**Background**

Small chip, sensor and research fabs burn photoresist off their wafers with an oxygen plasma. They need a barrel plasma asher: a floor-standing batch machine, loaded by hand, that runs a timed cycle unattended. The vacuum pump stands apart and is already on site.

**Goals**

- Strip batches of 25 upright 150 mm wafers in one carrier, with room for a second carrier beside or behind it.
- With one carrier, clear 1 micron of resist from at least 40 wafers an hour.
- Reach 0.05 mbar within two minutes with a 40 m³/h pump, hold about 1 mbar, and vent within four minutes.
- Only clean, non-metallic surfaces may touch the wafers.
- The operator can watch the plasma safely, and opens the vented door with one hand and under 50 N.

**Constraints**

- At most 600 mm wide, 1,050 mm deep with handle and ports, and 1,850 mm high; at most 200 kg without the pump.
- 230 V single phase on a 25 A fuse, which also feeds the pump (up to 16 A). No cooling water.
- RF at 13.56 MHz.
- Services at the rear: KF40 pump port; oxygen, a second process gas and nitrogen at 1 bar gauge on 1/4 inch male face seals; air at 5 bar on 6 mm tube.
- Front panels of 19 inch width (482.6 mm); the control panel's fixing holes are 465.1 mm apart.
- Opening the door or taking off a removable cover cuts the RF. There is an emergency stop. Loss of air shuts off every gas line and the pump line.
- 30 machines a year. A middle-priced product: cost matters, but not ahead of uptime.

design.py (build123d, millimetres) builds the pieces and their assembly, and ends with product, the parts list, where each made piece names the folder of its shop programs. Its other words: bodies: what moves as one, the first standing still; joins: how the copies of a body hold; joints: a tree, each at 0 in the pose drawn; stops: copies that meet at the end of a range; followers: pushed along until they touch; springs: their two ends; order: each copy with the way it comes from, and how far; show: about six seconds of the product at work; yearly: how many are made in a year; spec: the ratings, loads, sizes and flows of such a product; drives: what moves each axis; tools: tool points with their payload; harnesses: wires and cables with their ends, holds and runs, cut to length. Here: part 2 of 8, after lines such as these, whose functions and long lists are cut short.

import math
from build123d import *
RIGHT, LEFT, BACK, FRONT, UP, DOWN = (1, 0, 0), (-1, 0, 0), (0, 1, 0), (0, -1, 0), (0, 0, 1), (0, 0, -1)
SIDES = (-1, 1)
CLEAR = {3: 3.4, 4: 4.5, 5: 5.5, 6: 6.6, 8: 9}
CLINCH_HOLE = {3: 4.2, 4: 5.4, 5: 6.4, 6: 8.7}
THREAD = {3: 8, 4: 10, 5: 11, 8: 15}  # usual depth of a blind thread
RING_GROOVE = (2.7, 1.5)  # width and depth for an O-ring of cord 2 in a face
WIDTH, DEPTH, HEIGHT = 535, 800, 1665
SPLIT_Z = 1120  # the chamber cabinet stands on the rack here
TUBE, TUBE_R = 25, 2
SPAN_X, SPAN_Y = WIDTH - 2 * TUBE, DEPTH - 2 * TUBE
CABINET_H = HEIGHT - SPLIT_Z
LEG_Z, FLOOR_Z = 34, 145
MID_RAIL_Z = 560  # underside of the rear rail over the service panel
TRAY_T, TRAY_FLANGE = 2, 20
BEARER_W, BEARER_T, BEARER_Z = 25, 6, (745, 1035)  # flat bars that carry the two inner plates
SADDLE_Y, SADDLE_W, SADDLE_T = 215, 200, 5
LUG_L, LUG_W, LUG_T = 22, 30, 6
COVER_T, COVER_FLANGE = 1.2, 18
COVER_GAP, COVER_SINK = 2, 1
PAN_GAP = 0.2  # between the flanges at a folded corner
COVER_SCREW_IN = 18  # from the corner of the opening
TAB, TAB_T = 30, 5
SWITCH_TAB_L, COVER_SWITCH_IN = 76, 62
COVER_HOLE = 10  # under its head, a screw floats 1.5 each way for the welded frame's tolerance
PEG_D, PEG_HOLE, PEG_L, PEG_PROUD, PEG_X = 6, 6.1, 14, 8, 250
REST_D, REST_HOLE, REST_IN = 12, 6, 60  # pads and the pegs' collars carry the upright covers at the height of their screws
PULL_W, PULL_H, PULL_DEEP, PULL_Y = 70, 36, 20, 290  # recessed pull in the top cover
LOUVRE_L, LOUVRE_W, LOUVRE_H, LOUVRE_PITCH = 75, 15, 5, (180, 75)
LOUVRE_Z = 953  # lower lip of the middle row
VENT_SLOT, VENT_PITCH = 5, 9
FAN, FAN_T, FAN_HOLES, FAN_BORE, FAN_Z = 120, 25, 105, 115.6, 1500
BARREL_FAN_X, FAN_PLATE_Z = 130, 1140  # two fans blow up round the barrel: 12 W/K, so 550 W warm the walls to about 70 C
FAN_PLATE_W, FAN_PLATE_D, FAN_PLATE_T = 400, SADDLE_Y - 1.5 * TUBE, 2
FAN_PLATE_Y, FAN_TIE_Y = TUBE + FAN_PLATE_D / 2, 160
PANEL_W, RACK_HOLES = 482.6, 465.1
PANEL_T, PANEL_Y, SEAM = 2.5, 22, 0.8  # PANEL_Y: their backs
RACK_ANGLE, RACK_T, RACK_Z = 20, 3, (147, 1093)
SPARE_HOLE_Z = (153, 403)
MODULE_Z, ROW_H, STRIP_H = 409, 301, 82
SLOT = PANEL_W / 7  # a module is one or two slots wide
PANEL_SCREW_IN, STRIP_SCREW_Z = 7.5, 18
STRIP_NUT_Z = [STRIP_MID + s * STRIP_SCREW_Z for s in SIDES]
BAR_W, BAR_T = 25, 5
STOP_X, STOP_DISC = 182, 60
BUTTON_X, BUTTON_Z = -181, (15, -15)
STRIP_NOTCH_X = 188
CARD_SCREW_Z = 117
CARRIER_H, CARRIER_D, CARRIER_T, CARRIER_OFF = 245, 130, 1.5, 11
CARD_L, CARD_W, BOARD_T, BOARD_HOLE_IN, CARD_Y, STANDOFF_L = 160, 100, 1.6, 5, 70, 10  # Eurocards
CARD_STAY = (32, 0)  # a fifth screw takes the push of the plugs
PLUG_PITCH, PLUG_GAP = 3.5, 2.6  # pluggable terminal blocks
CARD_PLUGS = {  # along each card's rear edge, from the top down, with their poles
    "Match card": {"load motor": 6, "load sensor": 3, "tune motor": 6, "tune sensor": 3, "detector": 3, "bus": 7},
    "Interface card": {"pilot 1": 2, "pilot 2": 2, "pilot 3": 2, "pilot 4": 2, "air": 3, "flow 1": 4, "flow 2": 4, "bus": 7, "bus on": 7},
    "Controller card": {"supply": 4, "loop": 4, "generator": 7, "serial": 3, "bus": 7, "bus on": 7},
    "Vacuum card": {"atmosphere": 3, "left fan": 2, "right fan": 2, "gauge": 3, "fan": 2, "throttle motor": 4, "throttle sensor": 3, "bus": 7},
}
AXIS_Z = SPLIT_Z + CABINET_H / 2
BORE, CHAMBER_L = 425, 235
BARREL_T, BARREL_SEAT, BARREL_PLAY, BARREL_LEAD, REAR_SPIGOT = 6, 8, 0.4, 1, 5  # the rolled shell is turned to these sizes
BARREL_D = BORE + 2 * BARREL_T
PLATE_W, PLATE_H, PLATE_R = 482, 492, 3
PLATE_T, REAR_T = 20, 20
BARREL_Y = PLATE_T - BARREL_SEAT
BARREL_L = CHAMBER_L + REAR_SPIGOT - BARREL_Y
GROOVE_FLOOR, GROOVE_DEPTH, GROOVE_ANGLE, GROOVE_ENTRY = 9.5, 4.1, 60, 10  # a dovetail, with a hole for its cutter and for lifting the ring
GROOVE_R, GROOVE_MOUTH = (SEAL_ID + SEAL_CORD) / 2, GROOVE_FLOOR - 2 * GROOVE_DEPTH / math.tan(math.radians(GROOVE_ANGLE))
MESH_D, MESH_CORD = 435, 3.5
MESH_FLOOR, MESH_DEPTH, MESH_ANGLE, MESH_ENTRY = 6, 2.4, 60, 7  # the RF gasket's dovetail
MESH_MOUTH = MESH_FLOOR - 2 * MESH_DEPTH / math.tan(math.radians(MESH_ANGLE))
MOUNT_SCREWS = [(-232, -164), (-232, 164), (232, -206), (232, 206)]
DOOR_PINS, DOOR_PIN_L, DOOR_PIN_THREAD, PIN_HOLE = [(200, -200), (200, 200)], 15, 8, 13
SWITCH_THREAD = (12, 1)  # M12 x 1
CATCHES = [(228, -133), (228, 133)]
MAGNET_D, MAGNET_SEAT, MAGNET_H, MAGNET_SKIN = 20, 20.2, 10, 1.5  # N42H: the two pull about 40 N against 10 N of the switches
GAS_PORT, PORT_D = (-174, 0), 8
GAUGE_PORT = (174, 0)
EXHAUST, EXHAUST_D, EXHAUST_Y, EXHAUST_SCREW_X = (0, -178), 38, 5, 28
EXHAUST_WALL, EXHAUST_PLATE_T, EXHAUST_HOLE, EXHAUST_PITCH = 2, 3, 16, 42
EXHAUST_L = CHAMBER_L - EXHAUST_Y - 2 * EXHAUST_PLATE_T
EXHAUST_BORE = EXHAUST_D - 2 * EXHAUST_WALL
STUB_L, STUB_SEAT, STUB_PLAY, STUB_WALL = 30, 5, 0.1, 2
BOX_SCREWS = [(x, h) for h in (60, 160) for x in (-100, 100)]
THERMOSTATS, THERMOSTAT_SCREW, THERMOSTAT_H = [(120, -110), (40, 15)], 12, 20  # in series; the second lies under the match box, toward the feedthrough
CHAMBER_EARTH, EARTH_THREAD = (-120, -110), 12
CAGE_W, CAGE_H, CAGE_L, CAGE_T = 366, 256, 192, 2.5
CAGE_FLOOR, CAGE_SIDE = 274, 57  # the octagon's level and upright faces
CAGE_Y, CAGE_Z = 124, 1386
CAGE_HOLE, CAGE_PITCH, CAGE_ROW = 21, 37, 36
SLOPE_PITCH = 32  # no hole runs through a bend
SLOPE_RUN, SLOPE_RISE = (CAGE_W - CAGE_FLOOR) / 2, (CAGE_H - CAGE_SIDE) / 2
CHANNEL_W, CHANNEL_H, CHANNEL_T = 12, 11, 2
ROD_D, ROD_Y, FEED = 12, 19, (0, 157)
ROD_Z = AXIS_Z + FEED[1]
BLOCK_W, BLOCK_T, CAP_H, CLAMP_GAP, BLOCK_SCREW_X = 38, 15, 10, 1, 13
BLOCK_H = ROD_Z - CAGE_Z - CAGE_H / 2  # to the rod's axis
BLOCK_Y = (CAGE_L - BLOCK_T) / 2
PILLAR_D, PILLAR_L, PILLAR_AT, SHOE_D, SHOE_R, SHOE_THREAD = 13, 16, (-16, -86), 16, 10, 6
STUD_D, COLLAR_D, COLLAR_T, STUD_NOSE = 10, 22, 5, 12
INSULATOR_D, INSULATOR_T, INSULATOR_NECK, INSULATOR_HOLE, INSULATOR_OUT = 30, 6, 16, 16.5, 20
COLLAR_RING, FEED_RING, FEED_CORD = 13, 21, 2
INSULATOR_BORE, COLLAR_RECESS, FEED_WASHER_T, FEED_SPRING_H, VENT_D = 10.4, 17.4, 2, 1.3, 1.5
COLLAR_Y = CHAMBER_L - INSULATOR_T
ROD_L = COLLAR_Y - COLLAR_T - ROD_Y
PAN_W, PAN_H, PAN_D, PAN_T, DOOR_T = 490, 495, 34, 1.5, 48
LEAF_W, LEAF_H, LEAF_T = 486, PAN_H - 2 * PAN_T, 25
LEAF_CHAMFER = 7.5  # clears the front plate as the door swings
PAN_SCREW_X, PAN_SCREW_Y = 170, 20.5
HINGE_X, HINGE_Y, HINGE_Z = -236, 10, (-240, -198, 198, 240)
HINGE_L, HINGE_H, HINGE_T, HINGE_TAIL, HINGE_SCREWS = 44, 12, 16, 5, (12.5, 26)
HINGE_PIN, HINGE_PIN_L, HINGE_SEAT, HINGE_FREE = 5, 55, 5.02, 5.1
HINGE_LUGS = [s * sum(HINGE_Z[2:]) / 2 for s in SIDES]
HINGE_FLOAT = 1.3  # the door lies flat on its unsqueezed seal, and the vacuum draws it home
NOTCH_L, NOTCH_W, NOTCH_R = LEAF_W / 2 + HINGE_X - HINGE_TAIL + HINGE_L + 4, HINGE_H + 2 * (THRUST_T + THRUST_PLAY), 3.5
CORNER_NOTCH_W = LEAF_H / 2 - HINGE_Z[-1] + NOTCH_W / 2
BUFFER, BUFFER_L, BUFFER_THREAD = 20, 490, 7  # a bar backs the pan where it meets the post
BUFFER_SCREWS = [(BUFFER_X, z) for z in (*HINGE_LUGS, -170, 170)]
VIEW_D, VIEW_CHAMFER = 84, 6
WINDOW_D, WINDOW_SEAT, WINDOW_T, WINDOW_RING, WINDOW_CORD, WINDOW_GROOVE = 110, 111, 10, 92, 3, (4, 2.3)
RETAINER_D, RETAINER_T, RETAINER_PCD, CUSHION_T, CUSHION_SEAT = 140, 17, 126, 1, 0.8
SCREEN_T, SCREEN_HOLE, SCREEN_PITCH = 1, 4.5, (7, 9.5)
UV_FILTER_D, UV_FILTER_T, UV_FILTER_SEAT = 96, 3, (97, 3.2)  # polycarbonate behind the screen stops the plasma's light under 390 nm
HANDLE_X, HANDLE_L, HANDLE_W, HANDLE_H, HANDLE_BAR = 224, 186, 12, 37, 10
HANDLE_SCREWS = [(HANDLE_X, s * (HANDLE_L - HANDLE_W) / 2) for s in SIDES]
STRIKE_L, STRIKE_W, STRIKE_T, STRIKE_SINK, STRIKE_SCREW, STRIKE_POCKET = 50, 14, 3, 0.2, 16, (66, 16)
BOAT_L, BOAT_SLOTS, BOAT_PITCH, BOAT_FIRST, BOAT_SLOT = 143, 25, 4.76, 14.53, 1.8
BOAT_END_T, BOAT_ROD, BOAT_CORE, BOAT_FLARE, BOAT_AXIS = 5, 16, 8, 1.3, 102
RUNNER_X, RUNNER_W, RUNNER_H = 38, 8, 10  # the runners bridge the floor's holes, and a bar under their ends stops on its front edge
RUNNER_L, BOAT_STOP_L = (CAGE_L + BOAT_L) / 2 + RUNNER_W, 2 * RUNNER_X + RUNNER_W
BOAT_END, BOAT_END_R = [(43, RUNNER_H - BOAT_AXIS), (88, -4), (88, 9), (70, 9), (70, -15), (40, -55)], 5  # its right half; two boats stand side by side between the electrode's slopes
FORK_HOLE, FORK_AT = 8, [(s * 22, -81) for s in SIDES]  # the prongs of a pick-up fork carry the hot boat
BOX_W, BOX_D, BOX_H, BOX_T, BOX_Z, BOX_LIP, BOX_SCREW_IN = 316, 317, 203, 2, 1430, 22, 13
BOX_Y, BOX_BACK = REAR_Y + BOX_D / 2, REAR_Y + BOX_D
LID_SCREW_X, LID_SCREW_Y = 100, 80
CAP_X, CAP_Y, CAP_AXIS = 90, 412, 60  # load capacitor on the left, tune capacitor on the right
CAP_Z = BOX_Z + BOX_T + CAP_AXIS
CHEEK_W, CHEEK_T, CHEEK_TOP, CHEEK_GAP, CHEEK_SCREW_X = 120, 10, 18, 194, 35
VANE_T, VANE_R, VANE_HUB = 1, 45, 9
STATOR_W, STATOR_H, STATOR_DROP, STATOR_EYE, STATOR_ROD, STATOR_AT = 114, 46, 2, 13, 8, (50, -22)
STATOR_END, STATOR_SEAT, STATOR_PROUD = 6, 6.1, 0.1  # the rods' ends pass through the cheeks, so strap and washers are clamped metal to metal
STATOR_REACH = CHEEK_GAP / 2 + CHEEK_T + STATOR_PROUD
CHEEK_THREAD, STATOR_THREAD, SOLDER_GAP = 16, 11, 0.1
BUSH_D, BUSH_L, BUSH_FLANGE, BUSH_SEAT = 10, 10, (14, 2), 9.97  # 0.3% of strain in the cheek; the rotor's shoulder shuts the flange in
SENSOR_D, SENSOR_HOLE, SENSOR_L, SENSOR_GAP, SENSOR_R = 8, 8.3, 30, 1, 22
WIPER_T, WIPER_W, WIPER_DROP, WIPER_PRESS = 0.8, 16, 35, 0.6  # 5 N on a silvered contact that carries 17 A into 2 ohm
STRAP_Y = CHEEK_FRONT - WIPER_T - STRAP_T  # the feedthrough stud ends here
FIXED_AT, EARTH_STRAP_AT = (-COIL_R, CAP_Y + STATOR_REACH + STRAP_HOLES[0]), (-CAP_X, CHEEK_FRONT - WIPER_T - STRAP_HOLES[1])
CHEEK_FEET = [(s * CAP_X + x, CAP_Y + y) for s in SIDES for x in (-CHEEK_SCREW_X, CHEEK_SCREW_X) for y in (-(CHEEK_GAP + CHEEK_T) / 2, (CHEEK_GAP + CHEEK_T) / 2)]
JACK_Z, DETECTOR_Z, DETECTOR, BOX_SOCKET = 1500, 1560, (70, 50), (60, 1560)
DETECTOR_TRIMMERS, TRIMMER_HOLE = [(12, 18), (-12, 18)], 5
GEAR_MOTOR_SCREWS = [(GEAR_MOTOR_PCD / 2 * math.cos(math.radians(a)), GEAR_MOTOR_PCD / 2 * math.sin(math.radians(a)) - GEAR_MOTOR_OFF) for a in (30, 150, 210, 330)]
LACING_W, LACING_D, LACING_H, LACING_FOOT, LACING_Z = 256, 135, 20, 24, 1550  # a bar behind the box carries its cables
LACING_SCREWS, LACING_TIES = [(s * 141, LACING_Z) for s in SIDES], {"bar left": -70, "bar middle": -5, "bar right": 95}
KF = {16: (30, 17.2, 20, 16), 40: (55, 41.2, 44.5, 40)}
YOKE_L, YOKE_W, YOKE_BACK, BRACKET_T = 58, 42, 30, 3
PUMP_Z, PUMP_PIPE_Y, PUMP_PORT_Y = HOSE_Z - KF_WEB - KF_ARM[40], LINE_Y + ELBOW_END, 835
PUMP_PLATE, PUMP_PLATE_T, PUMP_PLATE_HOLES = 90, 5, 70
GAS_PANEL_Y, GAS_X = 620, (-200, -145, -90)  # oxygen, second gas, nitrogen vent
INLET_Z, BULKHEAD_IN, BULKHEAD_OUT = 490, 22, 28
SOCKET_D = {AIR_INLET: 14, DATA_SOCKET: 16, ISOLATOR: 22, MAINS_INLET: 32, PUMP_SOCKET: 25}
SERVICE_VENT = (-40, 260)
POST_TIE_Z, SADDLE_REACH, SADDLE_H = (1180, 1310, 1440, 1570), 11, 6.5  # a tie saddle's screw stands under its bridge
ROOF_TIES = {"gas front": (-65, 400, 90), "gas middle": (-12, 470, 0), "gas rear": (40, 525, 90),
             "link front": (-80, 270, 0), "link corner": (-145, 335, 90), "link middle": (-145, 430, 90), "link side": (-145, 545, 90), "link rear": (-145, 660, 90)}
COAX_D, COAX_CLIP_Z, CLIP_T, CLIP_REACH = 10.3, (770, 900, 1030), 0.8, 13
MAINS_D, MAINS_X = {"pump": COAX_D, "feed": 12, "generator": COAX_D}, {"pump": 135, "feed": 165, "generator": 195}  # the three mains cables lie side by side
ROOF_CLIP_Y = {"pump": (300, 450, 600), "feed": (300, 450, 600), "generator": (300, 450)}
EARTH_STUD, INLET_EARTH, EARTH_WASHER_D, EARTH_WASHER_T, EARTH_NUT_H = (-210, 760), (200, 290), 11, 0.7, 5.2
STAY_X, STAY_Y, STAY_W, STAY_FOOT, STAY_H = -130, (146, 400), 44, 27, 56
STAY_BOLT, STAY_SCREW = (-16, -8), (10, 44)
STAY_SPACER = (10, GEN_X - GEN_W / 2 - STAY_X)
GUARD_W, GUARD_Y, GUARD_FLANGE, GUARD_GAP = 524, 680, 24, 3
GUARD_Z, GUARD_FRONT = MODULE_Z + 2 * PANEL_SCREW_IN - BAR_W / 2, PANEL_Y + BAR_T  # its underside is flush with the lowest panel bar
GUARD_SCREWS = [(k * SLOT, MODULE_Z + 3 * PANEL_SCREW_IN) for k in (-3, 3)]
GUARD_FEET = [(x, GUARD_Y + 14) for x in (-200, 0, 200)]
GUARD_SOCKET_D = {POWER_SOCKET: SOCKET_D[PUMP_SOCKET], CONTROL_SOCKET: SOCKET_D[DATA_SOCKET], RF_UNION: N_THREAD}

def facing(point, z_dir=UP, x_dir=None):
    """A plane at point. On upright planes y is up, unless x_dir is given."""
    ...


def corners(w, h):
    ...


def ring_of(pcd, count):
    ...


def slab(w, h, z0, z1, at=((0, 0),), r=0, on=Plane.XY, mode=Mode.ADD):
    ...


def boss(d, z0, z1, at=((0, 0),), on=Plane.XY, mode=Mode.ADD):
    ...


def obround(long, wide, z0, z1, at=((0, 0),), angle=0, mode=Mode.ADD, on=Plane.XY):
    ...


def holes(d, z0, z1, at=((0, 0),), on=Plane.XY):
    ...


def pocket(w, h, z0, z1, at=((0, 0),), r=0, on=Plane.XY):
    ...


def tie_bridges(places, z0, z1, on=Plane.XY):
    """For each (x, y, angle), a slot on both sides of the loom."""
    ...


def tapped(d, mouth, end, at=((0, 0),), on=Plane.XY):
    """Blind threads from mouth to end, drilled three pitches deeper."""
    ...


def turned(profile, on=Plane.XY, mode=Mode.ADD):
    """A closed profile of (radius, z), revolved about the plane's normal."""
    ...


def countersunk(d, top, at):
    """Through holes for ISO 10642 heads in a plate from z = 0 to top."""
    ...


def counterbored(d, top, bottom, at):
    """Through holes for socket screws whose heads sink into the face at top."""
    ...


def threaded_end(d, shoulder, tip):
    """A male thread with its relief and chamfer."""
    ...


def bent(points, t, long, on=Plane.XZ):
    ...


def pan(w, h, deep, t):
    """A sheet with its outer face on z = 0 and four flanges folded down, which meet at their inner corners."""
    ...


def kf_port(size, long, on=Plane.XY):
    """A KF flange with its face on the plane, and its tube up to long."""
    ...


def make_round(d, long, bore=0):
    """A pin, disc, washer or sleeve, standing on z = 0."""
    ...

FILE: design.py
def make_loom_post():
    with BuildPart() as post:
        slab(UPPER_H, BEARER_W, -BEARER_T / 2, BEARER_T / 2)
        holes(4, -BEARER_T, BEARER_T, [(z - SADDLE_REACH - AXIS_Z, 0) for z in POST_TIE_Z])  # M4
    return post.part


def rack_holes(side, heights):
    x = side * (RACK_HOLES / 2 - SPAN_X / 2 + RACK_ANGLE)
    return [(x, z - RACK_Z[0]) for z in heights]


def rack_rail(side):
    """An angle along z from its heel; the front flange runs out to the leg."""
    long = RACK_Z[1] - RACK_Z[0]
    slab(RACK_ANGLE, RACK_T, 0, long, [(side * RACK_ANGLE / 2, RACK_T / 2)])
    slab(RACK_T, RACK_ANGLE, 0, long, [(side * RACK_T / 2, RACK_ANGLE / 2)])
    holes(5, -RACK_T, 0, rack_holes(side, SPARE_HOLE_Z), Plane.XZ)  # M5
    holes(CLINCH_HOLE[5], -RACK_T, 0, rack_holes(side, STRIP_NUT_Z), Plane.XZ)


def make_left_rack_rail():
    with BuildPart() as rail:
        rack_rail(-1)
    return rail.part


def make_right_rack_rail():
    with BuildPart() as rail:
        rack_rail(1)
    return rail.part


def make_panel_bar():
    with BuildPart() as bar:
        slab(SPAN_X - 2 * RACK_ANGLE, BAR_W, -BAR_T, 0)
        holes(4, -BAR_T, 0, [(k * SLOT, s * PANEL_SCREW_IN) for k in range(-3, 4) for s in SIDES])  # M4
    return bar.part


def make_floor_tray():
    with BuildPart() as tray:
        pan(SPAN_X, SPAN_Y, TRAY_FLANGE, TRAY_T)
        holes(CLINCH_HOLE[6], -TRAY_T, 0, [(STAY_X + STAY_BOLT[0], y + STAY_BOLT[1] - DEPTH / 2) for y in STAY_Y])
        holes(CLINCH_HOLE[4], -TRAY_T, 0, [(x, y - DEPTH / 2) for x, y in GUARD_FEET])
    return tray.part


def make_cover_peg():
    with BuildPart() as peg:
        boss(PEG_D, 0, PEG_L)
        chamfer(peg.edges().sort_by(Axis.Z)[-1], 1)
        boss(REST_D, PEG_L - PEG_PROUD, PEG_L - PEG_PROUD + COVER_GAP)
    return peg.part


def make_cover_rest():  # plug-welded through its hole
    return make_round(REST_D, COVER_GAP, REST_HOLE)


def make_corner_tab():
    with BuildPart() as tab:
        slab(TAB, TAB, 0, TAB_T, [(-TAB / 2, -TAB / 2)], r=4)
        holes(5, 0, TAB_T, [(-COVER_SCREW_IN, -COVER_SCREW_IN)])  # M5
    return tab.part


def make_switch_tab():
    with BuildPart() as tab:
        slab(SWITCH_TAB_L, TAB, 0, TAB_T, [(-SWITCH_TAB_L / 2, -TAB / 2)], r=4)
        holes(5, 0, TAB_T, [(-COVER_SCREW_IN, -COVER_SCREW_IN)])  # M5
        holes(12, 0, TAB_T, [(-COVER_SWITCH_IN, -COVER_SCREW_IN)])  # M12 x 1
    return tab.part


def make_chamber_lug():
    with BuildPart() as lug:
        slab(LUG_L, LUG_W, 0, LUG_T, [(SPAN_X / 2 - MOUNT_SCREWS[-1][0] - LUG_L / 2, 0)], r=2)
        holes(6, 0, LUG_T)  # M6
    return lug.part


def make_saddle():
    drop = CABINET_H / 2 - TUBE
    with BuildPart() as saddle:
        slab(SADDLE_W, 48, -SADDLE_T / 2, SADDLE_T / 2, [(0, 24)], r=2)
        holes(BARREL_D, -SADDLE_T, SADDLE_T, [(0, drop)])
    return saddle.part


# Covers. An opening in the frame: its middle on the outer face, the way it looks, its width and its height.

LOWER_H, UPPER_H = SPLIT_Z - TUBE - FLOOR_Z, CABINET_H - 2 * TUBE
REAR_H, SERVICE_H = SPLIT_Z - MID_RAIL_Z - 2 * TUBE, MID_RAIL_Z - FLOOR_Z
LOWER_MID, SERVICE_MID = FLOOR_Z + LOWER_H / 2, FLOOR_Z + SERVICE_H / 2
OPENINGS = {
    "lower left": ((-WIDTH / 2, DEPTH / 2, LOWER_MID), LEFT, SPAN_Y, LOWER_H),
    "lower right": ((WIDTH / 2, DEPTH / 2, LOWER_MID), RIGHT, SPAN_Y, LOWER_H),
    "lower rear": ((0, DEPTH, MID_RAIL_Z + TUBE + REAR_H / 2), BACK, SPAN_X, REAR_H),
    "service": ((0, DEPTH, SERVICE_MID), BACK, SPAN_X, SERVICE_H),
    "upper left": ((-WIDTH / 2, DEPTH / 2, AXIS_Z), LEFT, SPAN_Y, UPPER_H),
    "upper right": ((WIDTH / 2, DEPTH / 2, AXIS_Z), RIGHT, SPAN_Y, UPPER_H),
    "upper rear": ((0, DEPTH, AXIS_Z), BACK, SPAN_X, UPPER_H),
    "top": ((0, DEPTH / 2, HEIGHT), UP, SPAN_X, SPAN_Y),
}


def screwed_corners(opening):
    """Signs of the corners that have a screw; the lower side covers stand on pegs."""
    return corners(2, 2)[2:] if opening in ("lower left", "lower right") else corners(2, 2)


def cover_screws(opening):
    w, h = OPENINGS[opening][2:]
    return [(sx * (w / 2 - COVER_SCREW_IN), sy * (h / 2 - COVER_SCREW_IN)) for sx, sy in screwed_corners(opening)]


def cover(opening):
    w, h = OPENINGS[opening][2:]
    pan(w - 2 * COVER_GAP, h - 2 * COVER_GAP, COVER_FLANGE, COVER_T)
    holes(COVER_HOLE, -COVER_T, 0, cover_screws(opening))


def louvre_hood():
    """The hood stands highest at its lip on y = 0, and falls to the other three sides."""
    with BuildPart(mode=Mode.PRIVATE) as hood:
        with BuildSketch(Plane.YZ):
            Polygon((0, 0), (LOUVRE_W, 0), (0, LOUVRE_H), align=None)
        extrude(amount=LOUVRE_L / 2, both=True)
        for s in SIDES:
            split(bisect_by=Plane((s * LOUVRE_L / 2, 0, 0), z_dir=(-s, 0, -1)))
    return hood.part


def louvre_lips():
    return [(i * LOUVRE_PITCH[0], LOUVRE_Z - LOWER_MID + j * LOUVRE_PITCH[1]) for i in (-1, 0, 1) for j in (-1, 0, 1)]


def make_lower_side_cover():
    lips, hood = louvre_lips(), louvre_hood()
    with BuildPart() as sheet:
        cover("lower right")
        with Locations(*lips):
            add(hood)
        with Locations(*[(x, y, -COVER_T) for x, y in lips]):
            add(hood, mode=Mode.SUBTRACT)
        holes(PEG_D + 1, LOWER_H / 2 - 6, LOWER_H / 2, [(s * PEG_X, COVER_SINK - TUBE / 2) for s in SIDES], Plane.XZ)
    return sheet.part


def make_upper_side_cover():
    with BuildPart() as sheet:
        cover("upper right")
    return sheet.part


def make_top_cover():
    with BuildPart() as sheet:
        cover("top")
        pocket(PULL_W + 0.4, PULL_H + 0.4, -COVER_T, 0, [(0, PULL_Y)], r=4)
    return sheet.part


def make_lower_rear_cover():
    with BuildPart() as sheet:
        cover("lower rear")
    return sheet.part


def fan_grille(x, y, t):
    holes(CLEAR[4], -t, 0, [(x + u, y + v) for u, v in corners(FAN_HOLES, FAN_HOLES)])
    for k in range(-5, 6):
        reach = round(math.sqrt((FAN_BORE / 2) ** 2 - (k * VENT_PITCH) ** 2))
        obround(reach - 2, VENT_SLOT, -t, 0, [(x + s * (reach / 2 + 1), y + k * VENT_PITCH) for s in SIDES], mode=Mode.SUBTRACT)


def make_upper_rear_cover():
    with BuildPart() as sheet:
        cover("upper rear")
        fan_grille(0, FAN_Z - AXIS_Z, COVER_T)
        holes(TRIMMER_HOLE, -COVER_T, 0, [(x, DETECTOR_Z + z - AXIS_Z) for x, z in DETECTOR_TRIMMERS])  # a long tool trims the detector under RF
    return sheet.part


def make_fan_plate():
    with BuildPart() as sheet:
        slab(FAN_PLATE_W, FAN_PLATE_D, -FAN_PLATE_T, 0, r=2)
        for s in SIDES:
            fan_grille(s * BARREL_FAN_X, 0, FAN_PLATE_T)
        tie_bridges([(0, FAN_TIE_Y - FAN_PLATE_Y, 90)], -FAN_PLATE_T, 0)
    return sheet.part


def make_service_panel():
    def seen(places):
        return [(-x, z - SERVICE_MID) for x, z in places]

    with BuildPart() as sheet:
        cover("service")
        holes(14.5, -COVER_T, 0, seen((x, INLET_Z) for x in GAS_X))
        holes(KF[40][0] + 3, -COVER_T, 0, seen([(0, PUMP_Z)]))
        holes(CLEAR[5], -COVER_T, 0, seen((x, PUMP_Z + z) for x, z in corners(PUMP_PLATE_HOLES, PUMP_PLATE_HOLES)))
        holes(CLEAR[6], -COVER_T, 0, seen([INLET_EARTH]))
        for place, d in SOCKET_D.items():
            holes(d + 0.3, -COVER_T, 0, seen([place]))
        vents = [(SERVICE_VENT[0] + 60 * i, SERVICE_VENT[1] + VENT_PITCH * j) for i in (-1.5, -0.5, 0.5, 1.5) for j in range(-6, 7)]
        obround(50, VENT_SLOT, -COVER_T, 0, seen(vents), mode=Mode.SUBTRACT)  # the generator's cooling air
    return sheet.part


def roof_clips(cable):
    return [(MAINS_X[cable] + CLIP_REACH, y) for y in ROOF_CLIP_Y[cable]]


def make_bay_guard():
    """The roof's underside lies on z = 0, and the flange at y = 0 against the panel bar."""
    t, deep, high = COVER_T, GUARD_Y - GUARD_FRONT, GUARD_Z - FLOOR_Z
    between_rails, flank = SPAN_X - 2 * (RACK_ANGLE + GUARD_GAP), deep - RACK_ANGLE - 2 * GUARD_GAP
    cover_lift = COVER_GAP + PEG_PROUD + 2 * GUARD_GAP  # the side covers come off their pegs under it

    def vents(first, rows):
        return [(60 * i, first + VENT_PITCH * j) for i in range(-2, 3) for j in range(rows)]

    with BuildPart() as guard:
        bent([(GUARD_GAP, 0), (deep, 0), (deep, cover_lift - high)], t, GUARD_W - 4 * t, Plane.YZ)
        bent([(0, GUARD_FLANGE + 1), (0, 0), (deep, 0), (deep, -high), (deep + GUARD_FLANGE, -high)], t, between_rails, Plane.YZ)
        bent([(-GUARD_W / 2, GUARD_FLANGE), (-GUARD_W / 2, 0), (GUARD_W / 2, 0), (GUARD_W / 2, GUARD_FLANGE)], t, flank, Plane.XZ.offset(-(deep + RACK_ANGLE) / 2))
        pocket(RACK_T + 2 * GUARD_GAP, 2 * RACK_ANGLE, 0, t, [(s * (SPAN_X / 2 - RACK_ANGLE + RACK_T / 2), 0) for s in SIDES], r=2)
        pocket(8, 10, 0, 9, [(k * SLOT, 0) for k in range(-3, 4)])  # for the tips of the panel screws
        obround(50, VENT_SLOT, 0, t, vents(50, 10), mode=Mode.SUBTRACT)  # air for the cards
        obround(50, VENT_SLOT, -deep - t, -deep, vents(50 - high, 14), on=Plane.XZ, mode=Mode.SUBTRACT)  # and from the generator
        for (x, y), d in GUARD_SOCKET_D.items():
            holes(d + 0.3, 0, t, [(x, y - GUARD_FRONT)])
        holes(CLEAR[4], -t, 0, [(x, z - GUARD_Z) for x, z in GUARD_SCREWS], Plane.XZ)
        holes(CLEAR[4], -high, t - high, [(x, y - GUARD_FRONT) for x, y in GUARD_FEET])
        holes(CLINCH_HOLE[4], 0, t, [(x, y - GUARD_FRONT) for name in MAINS_X for x, y in roof_clips(name)])
        tie_bridges([(x, y - GUARD_FRONT, angle) for x, y, angle in ROOF_TIES.values()], 0, t)
    return guard.part


# Front panels and cards

def make_control_strip():
    with BuildPart() as strip:
        slab(PANEL_W, STRIP_H - SEAM, 0, PANEL_T, r=1)
        holes(CLEAR[5], 0, PANEL_T, corners(RACK_HOLES, 2 * STRIP_SCREW_Z))
        holes(22.3, 0, PANEL_T, [(STOP_X, 0)])
        holes(16.2, 0, PANEL_T, [(BUTTON_X, z) for z in BUTTON_Z])
        pocket(6, 5, 0, PANEL_T, [(s * STRIP_NOTCH_X, STRIP_H / 2) for s in SIDES], r=1)
    return strip.part


def row_plate(slots, screwed, card=False):
    slab(slots * SLOT - (SEAM if slots < 7 else 0), ROW_H - SEAM, 0, PANEL_T, r=1)
    holes(CLEAR[4], 0, PANEL_T, [(k * SLOT, s * (ROW_H / 2 - PANEL_SCREW_IN)) for k in screwed for s in SIDES])
    if card:
        countersunk(3, PANEL_T, [(0, s * CARD_SCREW_Z) for s in SIDES])


def make_plain_panel():
    with BuildPart() as plate:
        row_plate(7, (-3, 3))
    return plate.part


def make_wide_module_plate():
    with BuildPart() as plate:
        row_plate(2, (-0.5, 0.5), card=True)
    return plate.part


def make_narrow_module_plate():
    with BuildPart() as plate:
        row_plate(1, (0,), card=True)
    return plate.part


def make_blank_module_plate():
    with BuildPart() as plate:
        row_plate(1, (0,))
    return plate.part


def board_holes(w, h):
    return corners(w - 2 * BOARD_HOLE_IN, h - 2 * BOARD_HOLE_IN)


def card_holes():
    return board_holes(CARD_W, CARD_L) + [CARD_STAY]


def plug_y(card, plug):
    """The middle of a plug on its card; the row ends above the lower screw."""
    widths = [poles * PLUG_PITCH + PLUG_GAP for poles in CARD_PLUGS[card].values()]
    k = list(CARD_PLUGS[card]).index(plug)
    return sum(widths[k:]) - widths[k] / 2 + BOARD_HOLE_IN + 6 - CARD_L / 2


def make_card_carrier():
    """The side lies on z = 0 and runs back along x; the flange at x = 0 lies against the module plate."""
    with BuildPart() as carrier:
        bent([(0, 2 * CARRIER_OFF), (0, 0), (CARRIER_D, 0)], CARRIER_T, CARRIER_H)
        holes(CLINCH_HOLE[3], 0, CARRIER_T, [(CARD_Y + x, y) for x, y in card_holes()])
        holes(CLINCH_HOLE[3], 0, CARRIER_T, [(s * CARD_SCREW_Z, CARRIER_OFF) for s in SIDES], Plane.YZ)
    return carrier.part


def bare_board(w, h, screws):
    with BuildPart() as board:
        slab(w, h, 0, BOARD_T)
        holes(3.2, 0, BOARD_T, screws)
    return board.part


def make_match_card():  # drives the two capacitor motors from the detector's signals
    return bare_board(CARD_W, CARD_L, card_holes())


def make_interface_card():  # pilot valves, flow controllers and air pressure
    return bare_board(CARD_W, CARD_L, card_holes())


def make_controller_card():  # sequence, timer, watchdog, interlock relays and serial link
    return bare_board(CARD_W, CARD_L, card_holes())


def make_vacuum_card():  # steps the throttle to hold the gauge's pressure, and runs the three fans
    return bare_board(CARD_W, CARD_L, card_holes())


def make_detector_board():  # phase and magnitude of the RF at the match's input
    return bare_board(*DETECTOR, board_holes(*DETECTOR))


def make_generator_stay():
    with BuildPart() as stay:
        bent([(-STAY_FOOT, 0), (0, 0), (0, STAY_H)], BRACKET_T, STAY_W)
        holes(CLEAR[6], 0, BRACKET_T, [STAY_BOLT])
        holes(CLEAR[5], -BRACKET_T, 0, [STAY_SCREW], Plane.YZ)
    return stay.part


def make_stay_spacer():
    return make_round(*STAY_SPACER, CLEAR[5])


# Chamber

def make_front_plate():
    """The sealing face lies on z = 0, the plate below it."""
    with BuildPart() as plate:
        slab(PLATE_W, PLATE_H, -PLATE_T, 0, r=PLATE_R)
        holes(BORE, -PLATE_T, 0)
        holes(BARREL_D + BARREL_PLAY, -PLATE_T, -BARREL_Y)
        dovetail(GROOVE_R, GROOVE_MOUTH, GROOVE_FLOOR, GROOVE_DEPTH)
        holes(GROOVE_ENTRY, -GROOVE_DEPTH, 0, [(0, GROOVE_R)])
        dovetail(MESH_D / 2, MESH_MOUTH, MESH_FLOOR, MESH_DEPTH)
        holes(MESH_ENTRY, -MESH_DEPTH, 0, [(0, -MESH_D / 2)])
        counterbored(6, 0, -PLATE_T, MOUNT_SCREWS)
        holes(SWITCH_THREAD[0], -PLATE_T, 0, DOOR_PINS)
        holes(PIN_HOLE, -DOOR_PIN_L - 0.5, 0, DOOR_PINS)
        holes(MAGNET_SEAT, -PLATE_T, -MAGNET_SKIN, CATCHES)
        tapped(4, 0, -12, [(HINGE_X + x, z) for x in HINGE_SCREWS for z in HINGE_Z])
    return plate.part


def dovetail(r, mouth, floor, deep):
    turned([(r - mouth / 2, 0), (r - floor / 2, -deep), (r + floor / 2, -deep), (r + mouth / 2, 0)], mode=Mode.SUBTRACT)


def face_groove(inside, wide, deep, on=Plane.XY):
    turned([(inside / 2, 0), (inside / 2, -deep), (inside / 2 + wide, -deep), (inside / 2 + wide, 0)], on, Mode.SUBTRACT)


def make_barrel():
    """Its chamfers lead it into the front plate, and the rear plate's spigot into it."""
    inner, outer, lead = BORE / 2, BARREL_D / 2, BARREL_LEAD
    with BuildPart() as barrel:
        turned([(inner, 0), (outer - lead, 0), (outer, lead), (outer, BARREL_L), (inner + lead, BARREL_L), (inner, BARREL_L - lead)])
    return barrel.part


def thermostat_screws():
    return [(x + s * THERMOSTAT_SCREW, z) for x, z in THERMOSTATS for s in SIDES]


def make_rear_plate():
    """The face in the chamber lies on z = 0, the plate below it."""
    with BuildPart() as plate:
        boss(BARREL_D, -REAR_T, -REAR_SPIGOT)
        boss(BORE - BARREL_PLAY, -REAR_SPIGOT, 0)
        holes(INSULATOR_HOLE, -REAR_T, 0, [FEED])
        face_groove(FEED_RING, *RING_GROOVE, facing(FEED))
        holes(PORT_D + 2 * STUB_WALL + STUB_PLAY, -REAR_T, 0, [GAS_PORT, GAUGE_PORT])
        holes(KF[16][2] + STUB_PLAY, -REAR_T, STUB_SEAT - REAR_T, [GAS_PORT, GAUGE_PORT])
        holes(EXHAUST_BORE + 2 * STUB_WALL + STUB_PLAY, -REAR_T, 0, [EXHAUST])
        holes(KF[40][2] + STUB_PLAY, -REAR_T, STUB_SEAT - REAR_T, [EXHAUST])
        tapped(4, 0, -9, [(s * EXHAUST_SCREW_X, EXHAUST[1]) for s in SIDES])
        tapped(5, -REAR_T, 10 - REAR_T, BOX_SCREWS)
        tapped(3, -REAR_T, THREAD[3] - REAR_T, thermostat_screws())
        tapped(6, -REAR_T, EARTH_THREAD - REAR_T, [CHAMBER_EARTH])
    return plate.part


def make_kf_stub(size):
    with BuildPart() as stub:
        kf_port(size, STUB_L)
    return stub.part


def chamber_stub(size, bore):
    """Its shoulder seats in the rear plate; its neck reaches through to the chamber's side, and is welded there."""
    wide, r, step, seat, end = KF[size][3] / 2, bore / 2, STUB_L - STUB_SEAT, STUB_L + STUB_SEAT, STUB_L + REAR_T
    with BuildPart() as stub:
        kf_port(size, seat)
        turned([(wide, step - wide + r), (wide, seat), (r + STUB_WALL, seat), (r + STUB_WALL, end), (r, end), (r, step)])
    return stub.part


def make_exhaust_stub():  # KF40
    return chamber_stub(40, EXHAUST_BORE)


def make_port_stub():  # KF16
    return chamber_stub(16, PORT_D)


def make_exhaust_tube():
    with BuildPart() as tube:
        boss(EXHAUST_D, 0, EXHAUST_L)
        holes(EXHAUST_BORE, 0, EXHAUST_L)
        holes(EXHAUST_HOLE, 0, EXHAUST_D, [(0, EXHAUST_L / 2 + k * EXHAUST_PITCH) for k in range(-2, 3)], Plane.XZ)  # five ports underneath
    return tube.part


def make_exhaust_cap():
    return make_round(EXHAUST_D, EXHAUST_PLATE_T)


def make_exhaust_flange():
    with BuildPart() as flange:
        obround(2 * EXHAUST_SCREW_X + 16, EXHAUST_D + 10, 0, EXHAUST_PLATE_T)
        holes(EXHAUST_BORE, 0, EXHAUST_PLATE_T)
        holes(CLEAR[4], 0, EXHAUST_PLATE_T, [(s * EXHAUST_SCREW_X, 0) for s in SIDES])
    return flange.part


# Electrode

def cage_slope(side):
    """The outside of a half's slanting face: x runs up it from its middle, z points out, y along the barrel toward -side."""
    return Plane((side * (CAGE_FLOOR + SLOPE_RUN) / 2, 0, SLOPE_RISE / 2), (side * SLOPE_RUN, 0, SLOPE_RISE), (side * SLOPE_RISE, 0, -SLOPE_RUN))


def pillar_seat(side):
    return (PILLAR_AT[0], -side * PILLAR_AT[1])


def staggered(count, pitch):
    """Five rows of holes along the barrel; every other row has one less."""
    return [((k - (count - row % 2 - 1) / 2) * pitch, row * CAGE_ROW) for row in range(-2, 3) for k in range(count - row % 2)]


def make_electrode_half():
    wall = [(CAGE_FLOOR / 2, 0), (CAGE_W / 2, SLOPE_RISE), (CAGE_W / 2, CAGE_H / 2)]
    with BuildPart() as half:
        bent([(-x, z) for x, z in wall[::-1]] + wall, CAGE_T, CAGE_L)
        holes(CAGE_HOLE, 0, CAGE_T, staggered(7, CAGE_PITCH))
        holes(CLEAR[4], 0, CAGE_T, corners(2 * BLOCK_SCREW_X, 2 * BLOCK_Y))
        for s in SIDES:
            holes(CAGE_HOLE, -CAGE_T - 1, 1, staggered(3, SLOPE_PITCH), cage_slope(s))
            holes(CLEAR[4], -CAGE_T - 1, 1, [pillar_seat(s)], cage_slope(s))
    return half.part

def make_shelf_channel():
    with BuildPart() as channel:
        slab(CHANNEL_W, CHANNEL_H, -CAGE_L / 2, CAGE_L / 2, [(0, CHANNEL_H / 2)])
        pocket(CHANNEL_W - 2 * CHANNEL_T, CHANNEL_H, -CAGE_L / 2, CAGE_L / 2, [(0, CHANNEL_H / 2 + CHANNEL_T)])
    return channel.part


def make_hanger_block():
    screws = [(s * BLOCK_SCREW_X, 0) for s in SIDES]
    top = BLOCK_H - CLAMP_GAP / 2
    with BuildPart() as block:
        slab(BLOCK_W, BLOCK_T, 0, top)
        holes(ROD_D, -BLOCK_T, BLOCK_T, [(0, BLOCK_H)], Plane.XZ)
        holes(3.3, 0, top, screws)  # drilled through, so that no air is trapped
        holes(4, 0, 10, screws)
        holes(4, top - 11, top, screws)
    return block.part


def make_hanger_cap():
    with BuildPart() as cap:
        slab(BLOCK_W, BLOCK_T, 0, CAP_H)
        holes(ROD_D, -BLOCK_T, BLOCK_T, [(0, -CLAMP_GAP / 2)], Plane.XZ)
        counterbored(4, CAP_H, 0, [(s * BLOCK_SCREW_X, 0) for s in SIDES])
    return cap.part


def make_electrode_rod():
    with BuildPart() as rod:
        boss(ROD_D, 0, ROD_L)
        chamfer(rod.edges().sort_by(Axis.Z)[-1], 1)
        tapped(8, 0, THREAD[8])
        holes(VENT_D, 0, ROD_D, [(0, THREAD[8] + VENT_D)], Plane.XZ)  # lets the air out of the blind hole
    return rod.part


def make_feedthrough_stud():
    """The collar's sealing face lies on z = 0; the M10 end points out of the chamber along -z."""
    long = STRAP_Y - COLLAR_Y
    with BuildPart() as stud:
        boss(STUD_D, -long, 0)
        chamfer(stud.edges().sort_by(Axis.Z)[0], 0.8)
        boss(COLLAR_D, 0, COLLAR_T)
        threaded_end(8, COLLAR_T, COLLAR_T + STUD_NOSE)
        tapped(5, -long, THREAD[5] - long)
    return stud.part


def make_feedthrough_bush():
    with BuildPart() as bush:
        boss(INSULATOR_D, 0, INSULATOR_T)
        chamfer(bush.edges().sort_by(Axis.Z)[-1], 1)
        boss(INSULATOR_NECK, -REAR_T - 8, 0)  # reaches into the spacer for a long creepage path
        holes(INSULATOR_BORE, -REAR_T - 8, INSULATOR_T)
        holes(COLLAR_RECESS, INSULATOR_T - RING_GROOVE[1], INSULATOR_T)  # the air presses the collar's ring against its wall
    return bush.part


def make_feedthrough_spacer():
    with BuildPart() as spacer:
        boss(INSULATOR_D, 0, INSULATOR_OUT)
        chamfer(spacer.edges().sort_by(Axis.Z)[-1], 1)
        holes(INSULATOR_BORE, 0, INSULATOR_OUT)
        holes(INSULATOR_HOLE, 0, 9)
    return spacer.part


def shoe_length():
    """From the pillar's end to the barrel's wall, which the shoe's dome touches."""
    slope = cage_slope(1)
    start = slope.from_local_coords((PILLAR_AT[0], 0, PILLAR_L)) + Vector(0, 0, CAGE_Z - CAGE_H / 2 - AXIS_Z)
    along = start.dot(slope.z_dir)
    return round(math.sqrt(along**2 + (BORE / 2 - SHOE_R) ** 2 - start.length**2) - along + SHOE_R, 2)


def make_pillar_shoe():
    long = shoe_length()
    rim = long - SHOE_R + math.sqrt(SHOE_R**2 - (SHOE_D / 2) ** 2)
    with BuildPart() as shoe:
        with BuildSketch(Plane.XZ):
            with BuildLine():
                Polyline((0, long), (0, 0), (SHOE_D / 2, 0), (SHOE_D / 2, rim))
                RadiusArc((SHOE_D / 2, rim), (0, long), -SHOE_R)
            make_face()
        revolve(axis=Axis.Z)
        threaded_end(4, 0, -SHOE_THREAD)
    return shoe.part


def boat_end_outline():
    return BOAT_END + [(-x, y) for x, y in BOAT_END[::-1]]


def make_boat_end():
    with BuildPart() as end:
        with BuildSketch() as outline:
            Polygon(*boat_end_outline(), align=None)
            fillet(outline.vertices(), BOAT_END_R)
        extrude(amount=BOAT_END_T)
        holes(FORK_HOLE, 0, BOAT_END_T, FORK_AT)
    return end.part


def boat_rod_profile(stock=0):
    """Radius and z along its grooves, with stock left on them. Their flanks flare at 30 degrees, so the teeth come to a point."""
    core, rim, half = BOAT_CORE / 2 + stock, BOAT_ROD / 2, BOAT_SLOT / 2 - stock
    flank = [(rim, half + BOAT_FLARE), (rim - BOAT_FLARE / math.tan(math.radians(30)), half), (core, half)]
    groove = [(r, -z) for r, z in flank] + flank[::-1]
    return [(rim, 0), *[(r, z + BOAT_FIRST - BOAT_END_T + k * BOAT_PITCH) for k in range(BOAT_SLOTS) for r, z in groove], (rim, BOAT_L - 2 * BOAT_END_T)]


def make_boat_rod():  # wafer slots 150
    with BuildPart() as rod:
        turned([(0, 0), *boat_rod_profile(), (0, BOAT_L - 2 * BOAT_END_T)])
    return rod.part


def quartz_bar(long):
    with BuildPart() as bar:
        slab(RUNNER_W, RUNNER_H, 0, long, r=1)
    return bar.part


def make_boat_runner():
    return quartz_bar(RUNNER_L)


def make_boat_stop():
    return quartz_bar(BOAT_STOP_L)


# Door

def make_door_plate():
    """The sealing face lies on z = 0."""
    seat = LEAF_T - WINDOW_T
    with BuildPart() as plate:
        slab(LEAF_W, LEAF_H, 0, LEAF_T)
        chamfer(plate.edges().filter_by(Axis.Y).group_by(Axis.X)[0].sort_by(Axis.Z)[0], LEAF_CHAMFER)
        pocket(2 * NOTCH_L, NOTCH_W, 0, LEAF_T, [(-LEAF_W / 2, z) for z in HINGE_Z[1:3]], r=NOTCH_R)
        pocket(2 * NOTCH_L, 2 * CORNER_NOTCH_W, 0, LEAF_T, [(-LEAF_W / 2, s * LEAF_H / 2) for s in SIDES], r=NOTCH_R)
        turned([(0, 0), (VIEW_D / 2 + VIEW_CHAMFER, 0), (VIEW_D / 2, VIEW_CHAMFER), (VIEW_D / 2, seat), (0, seat)], mode=Mode.SUBTRACT)
        holes(WINDOW_SEAT, seat, LEAF_T)
        face_groove(WINDOW_RING, *WINDOW_GROOVE, Plane.XY.offset(seat))
        tapped(4, LEAF_T, LEAF_T - 9, ring_of(RETAINER_PCD, 6))
        counterbored(5, 0, LEAF_T, HANDLE_SCREWS)
        obround(*STRIKE_POCKET, 0, STRIKE_T + STRIKE_SINK, CATCHES, 90, Mode.SUBTRACT)
        tapped(3, 0, 10, [(x, z + s * STRIKE_SCREW) for x, z in CATCHES for s in SIDES])
        tapped(4, 0, 10, DOOR_PINS)
        tapped(5, LEAF_T, LEAF_T - BUFFER_THREAD, BUFFER_SCREWS)
        holes(4, -LEAF_W / 2, HINGE_X, [(z, HINGE_Y) for z in HINGE_LUGS], Plane.YZ)  # M4 for the pins' set screws
        for s in SIDES:
            holes(HINGE_SEAT, s * LEAF_H / 2, s * HINGE_Z[2], [(HINGE_X, HINGE_Y)], Plane.XZ)
            tapped(3, s * LEAF_H / 2, s * (LEAF_H / 2 - 8), [(k * PAN_SCREW_X, PAN_SCREW_Y) for k in SIDES], Plane.XZ)
    return plate.part


def make_door_pan():
    with BuildPart() as sheet:
        pan(PAN_W, PAN_H, PAN_D, PAN_T)
        pocket(2 * NOTCH_L, PAN_H, -PAN_D, HINGE_T + 1 - DOOR_T, [(-LEAF_W / 2, 0)])  # clears the hinge blocks over their whole length
        holes(VIEW_D, -PAN_T, 0)
        holes(CLEAR[5], -PAN_T, 0, HANDLE_SCREWS)
        holes(CLEAR[3], -PAN_H, PAN_H, [(s * PAN_SCREW_X, PAN_SCREW_Y - DOOR_T) for s in SIDES], Plane.XZ)
    return sheet.part


def make_hinge_block():
    """It stands on z = 0, with the slot for the pin over the origin."""
    with BuildPart() as block:
        slab(HINGE_L, HINGE_H, 0, HINGE_T, [(HINGE_L / 2 - HINGE_TAIL, 0)])
        obround(HINGE_FREE + HINGE_FLOAT, HINGE_FREE, -HINGE_H, HINGE_H, [(0, HINGE_Y + HINGE_FLOAT / 2)], 90, Mode.SUBTRACT, Plane.XZ)
        counterbored(4, HINGE_T, 0, [(x, 0) for x in HINGE_SCREWS])
    return block.part


def make_hinge_pin():
    """It is drawn by the thread in its end."""
    with BuildPart() as pin:
        boss(HINGE_PIN, 0, HINGE_PIN_L)
        chamfer(pin.edges().sort_by(Axis.Z)[0], 0.5)
        holes(3, HINGE_PIN_L - 6, HINGE_PIN_L)
    return pin.part


def make_door_stop_bar():
    with BuildPart() as bar:
        slab(BUFFER_L, BUFFER, 0, BUFFER)
        countersunk(5, BUFFER, [(z, 0) for _, z in BUFFER_SCREWS])
    return bar.part


def make_window():
    return make_round(WINDOW_D, WINDOW_T)


def make_window_cushion():
    return make_round(WINDOW_D, CUSHION_T, VIEW_D + 6)


def make_window_retainer():
    with BuildPart() as ring:
        boss(RETAINER_D, 0, RETAINER_T)
        holes(VIEW_D, 0, RETAINER_T)
        holes(WINDOW_SEAT, 0, CUSHION_SEAT)
        holes(UV_FILTER_SEAT[0], RETAINER_T - UV_FILTER_SEAT[1], RETAINER_T)
        holes(CLEAR[4], 0, RETAINER_T, ring_of(RETAINER_PCD, 6))
    return ring.part


def make_uv_filter():
    return make_round(UV_FILTER_D, UV_FILTER_T)


def make_window_screen():
    grid = [(i * SCREEN_PITCH[0], (j + i % 2 / 2) * SCREEN_PITCH[1]) for i in range(-6, 7) for j in range(-5, 6)]
    with BuildPart() as screen:
        boss(RETAINER_D, 0, SCREEN_T)
        holes(SCREEN_HOLE, 0, SCREEN_T, [p for p in grid if math.hypot(*p) <= VIEW_D / 2 + 1])
        holes(CLEAR[4], 0, SCREEN_T, ring_of(RETAINER_PCD, 6))
    return screen.part


def make_handle():
    with BuildPart() as handle:
        slab(HANDLE_L, HANDLE_W, 0, HANDLE_H)
        fillet(handle.edges().filter_by(Axis.Y).group_by(Axis.Z)[-1], 2)
        pocket(HANDLE_L - 2 * HANDLE_W, 2 * (HANDLE_H - HANDLE_BAR), -HANDLE_W, HANDLE_W, r=4, on=Plane.XZ)
        tapped(5, 0, THREAD[5], [(z, 0) for _, z in HANDLE_SCREWS])
    return handle.part


def make_handle_spacer():  # it keeps the door's heat from the handle
    return make_round(HANDLE_W, DOOR_T - PAN_T - LEAF_T, CLEAR[5])


def make_strike():
    with BuildPart() as strike:
        slab(STRIKE_W, STRIKE_L, 0, STRIKE_T, r=2)
        countersunk(3, STRIKE_T, [(0, s * STRIKE_SCREW) for s in SIDES])
    return strike.part


def make_door_pin():
    with BuildPart() as pin:
        turned([(0, 0), (4, 0), (4, 2), (2, 2), (2, DOOR_PIN_L - 2.5), (3.5, DOOR_PIN_L - 2.5), (3.5, DOOR_PIN_L), (0, DOOR_PIN_L)])
        threaded_end(4, 0, -DOOR_PIN_THREAD)
    return pin.part


# Matching network

def make_match_chassis():
    """The floor's underside lies on z = 0; the front wall, at -y, is screwed to the chamber."""
    w, d, t = BOX_W / 2, BOX_D / 2, BOX_T
    front = facing((0, -d, -BOX_Z), FRONT)
    with BuildPart() as box:
        bent([(BOX_LIP - d, BOX_H), (-d, BOX_H), (-d, 0), (d - t, 0), (d - t, BOX_LIP)], t, BOX_W - 4 * t, Plane.YZ)
        bent([(-w, BOX_LIP), (-w, 0), (w, 0), (w, BOX_LIP)], t, BOX_D - 5 * t, Plane.XZ.offset(t / 2))
        slab(BOX_W - 2 * PAN_GAP, BOX_H - BOX_LIP - 3 * t, d - t, d, [(0, (BOX_H + BOX_LIP - t) / 2)], on=Plane.XZ)  # the wall reaches out to the lid
        holes(CLINCH_HOLE[4], BOX_H - t, BOX_H, [(s * LID_SCREW_X, BOX_SCREW_IN - d) for s in SIDES])
        holes(CLINCH_HOLE[4], -w, w, [(s * LID_SCREW_Y, BOX_SCREW_IN) for s in SIDES], Plane.YZ)
        holes(CLINCH_HOLE[4], -d, 0, [(s * LID_SCREW_X, BOX_SCREW_IN) for s in SIDES], Plane.XZ)
        holes(CLEAR[4], 0, t, [(x, y - BOX_Y) for x, y in (*CHEEK_FEET, FIXED_AT)])
        holes(CLINCH_HOLE[4], 0, t, [(EARTH_STRAP_AT[0], EARTH_STRAP_AT[1] - BOX_Y)])
        holes(INSULATOR_D + 10, -t, 0, [(0, ROD_Z)], front)
        holes(CLEAR[5], -t, 0, [(x, AXIS_Z + z) for x, z in BOX_SCREWS], front)
    return box.part


def make_match_back():
    """Its outer face lies on z = 0 and its lower edge on y = 0."""
    def seen(places):
        return [(x, z - BOX_Z) for x, z in places]

    with BuildPart() as back:
        bent([(0, 0), (BOX_H, 0), (BOX_H, BOX_LIP)], BOX_T, BOX_W - 4 * BOX_T, Plane.YZ)
        slab(BOX_W - 2 * PAN_GAP, BOX_H - 2 * BOX_T, 0, BOX_T, [(0, BOX_H / 2 - BOX_T)])
        holes(CLINCH_HOLE[4], -BOX_H, BOX_T - BOX_H, [(s * LID_SCREW_X, BOX_SCREW_IN) for s in SIDES], Plane.XZ)
        holes(CLEAR[4], 0, BOX_T, [(s * LID_SCREW_X, BOX_SCREW_IN) for s in SIDES])
        holes(12.3, 0, BOX_T, seen([(-CAP_X, CAP_Z), (CAP_X, CAP_Z), BOX_SOCKET]))
        holes(CLEAR[3], 0, BOX_T, seen((s * CAP_X + x, CAP_Z + z) for s in SIDES for x, z in GEAR_MOTOR_SCREWS))
        holes(16.1, 0, BOX_T, seen([(0, JACK_Z)]))
        holes(TRIMMER_HOLE, 0, BOX_T, seen((x, DETECTOR_Z + z) for x, z in DETECTOR_TRIMMERS))  # the detector is trimmed with the box shut
        holes(SENSOR_HOLE, 0, BOX_T, seen((s * CAP_X, CAP_Z + SENSOR_R) for s in SIDES))
        holes(CLINCH_HOLE[3], 0, BOX_T, seen((x, DETECTOR_Z + z) for x, z in board_holes(*DETECTOR)))
        holes(CLINCH_HOLE[4], 0, BOX_T, seen(LACING_SCREWS))
    return back.part


def make_lacing_bar():
    """The front of its web lies on z = 0, and its feet stand on the match box at z = -LACING_D."""
    w, foot = LACING_W / 2 - BOX_T, LACING_W / 2 + LACING_FOOT
    with BuildPart() as bar:
        bent([(-foot, -LACING_D), (-w, -LACING_D), (-w, 0), (w, 0), (w, -LACING_D), (foot, -LACING_D)], BOX_T, LACING_H)
        holes(CLEAR[4], -LACING_D, BOX_T - LACING_D, [(x, 0) for x, _ in LACING_SCREWS])
        obround(7, CLEAR[4], -LACING_D, BOX_T - LACING_D, [(LACING_SCREWS[0][0], 0)], mode=Mode.SUBTRACT)  # takes up the bends' scatter
    return bar.part


def make_match_lid():
    w = BOX_W / 2 + BOX_T
    with BuildPart() as lid:
        bent([(w, -BOX_H), (w, 0), (-w, 0), (-w, -BOX_H)], BOX_T, BOX_D)
        holes(CLEAR[4], -BOX_T, 0, corners(2 * LID_SCREW_X, BOX_D - 2 * BOX_SCREW_IN))
        holes(CLEAR[4], -w, w, [(s * LID_SCREW_Y, BOX_SCREW_IN - BOX_H - BOX_T) for s in SIDES], Plane.YZ)
        holes(5, -BOX_T, 0, [(12 * i, 12 * j) for i in range(-4, 5) for j in range(-2, 3)])  # air from the coil
        holes(5, -w, w, [(12 * i, 45 - BOX_H + 12 * j) for i in range(-5, 6) for j in range(2)], Plane.YZ)
    return lid.part


def stator_rods():
    return [(s * STATOR_AT[0], STATOR_AT[1]) for s in SIDES]


def make_capacitor_cheek():
    half = [(CHEEK_W / 2, -CAP_AXIS), (CHEEK_W / 2, -10), (15, CHEEK_TOP)]
    with BuildPart() as cheek:
        with BuildSketch():
            Polygon(*half, *[(-x, y) for x, y in half[::-1]], align=None)
        extrude(amount=CHEEK_T)
        holes(BUSH_SEAT, 0, CHEEK_T)
        holes(STATOR_SEAT, 0, CHEEK_T, stator_rods())
        holes(CLEAR[4], 0, CHEEK_T, [(0, -WIPER_DROP)])
        tapped(4, CAP_AXIS, CAP_AXIS - CHEEK_THREAD, [(s * CHEEK_SCREW_X, CHEEK_T / 2) for s in SIDES], Plane.XZ)
    return cheek.part


def make_stator_vane():
    with BuildPart() as vane:
        slab(STATOR_W, STATOR_H, 0, VANE_T, [(0, -STATOR_DROP - STATOR_H / 2)], r=8)
        holes(2 * STATOR_EYE, 0, VANE_T)
        holes(STATOR_ROD + SOLDER_GAP, 0, VANE_T, stator_rods())
    return vane.part


def make_stator_rod():
    with BuildPart() as rod:
        boss(STATOR_ROD, -CHEEK_GAP / 2, CHEEK_GAP / 2)
        boss(STATOR_END, -STATOR_REACH, STATOR_REACH)
        for s in SIDES:
            tapped(4, s * STATOR_REACH, s * (STATOR_REACH - STATOR_THREAD))
    return rod.part
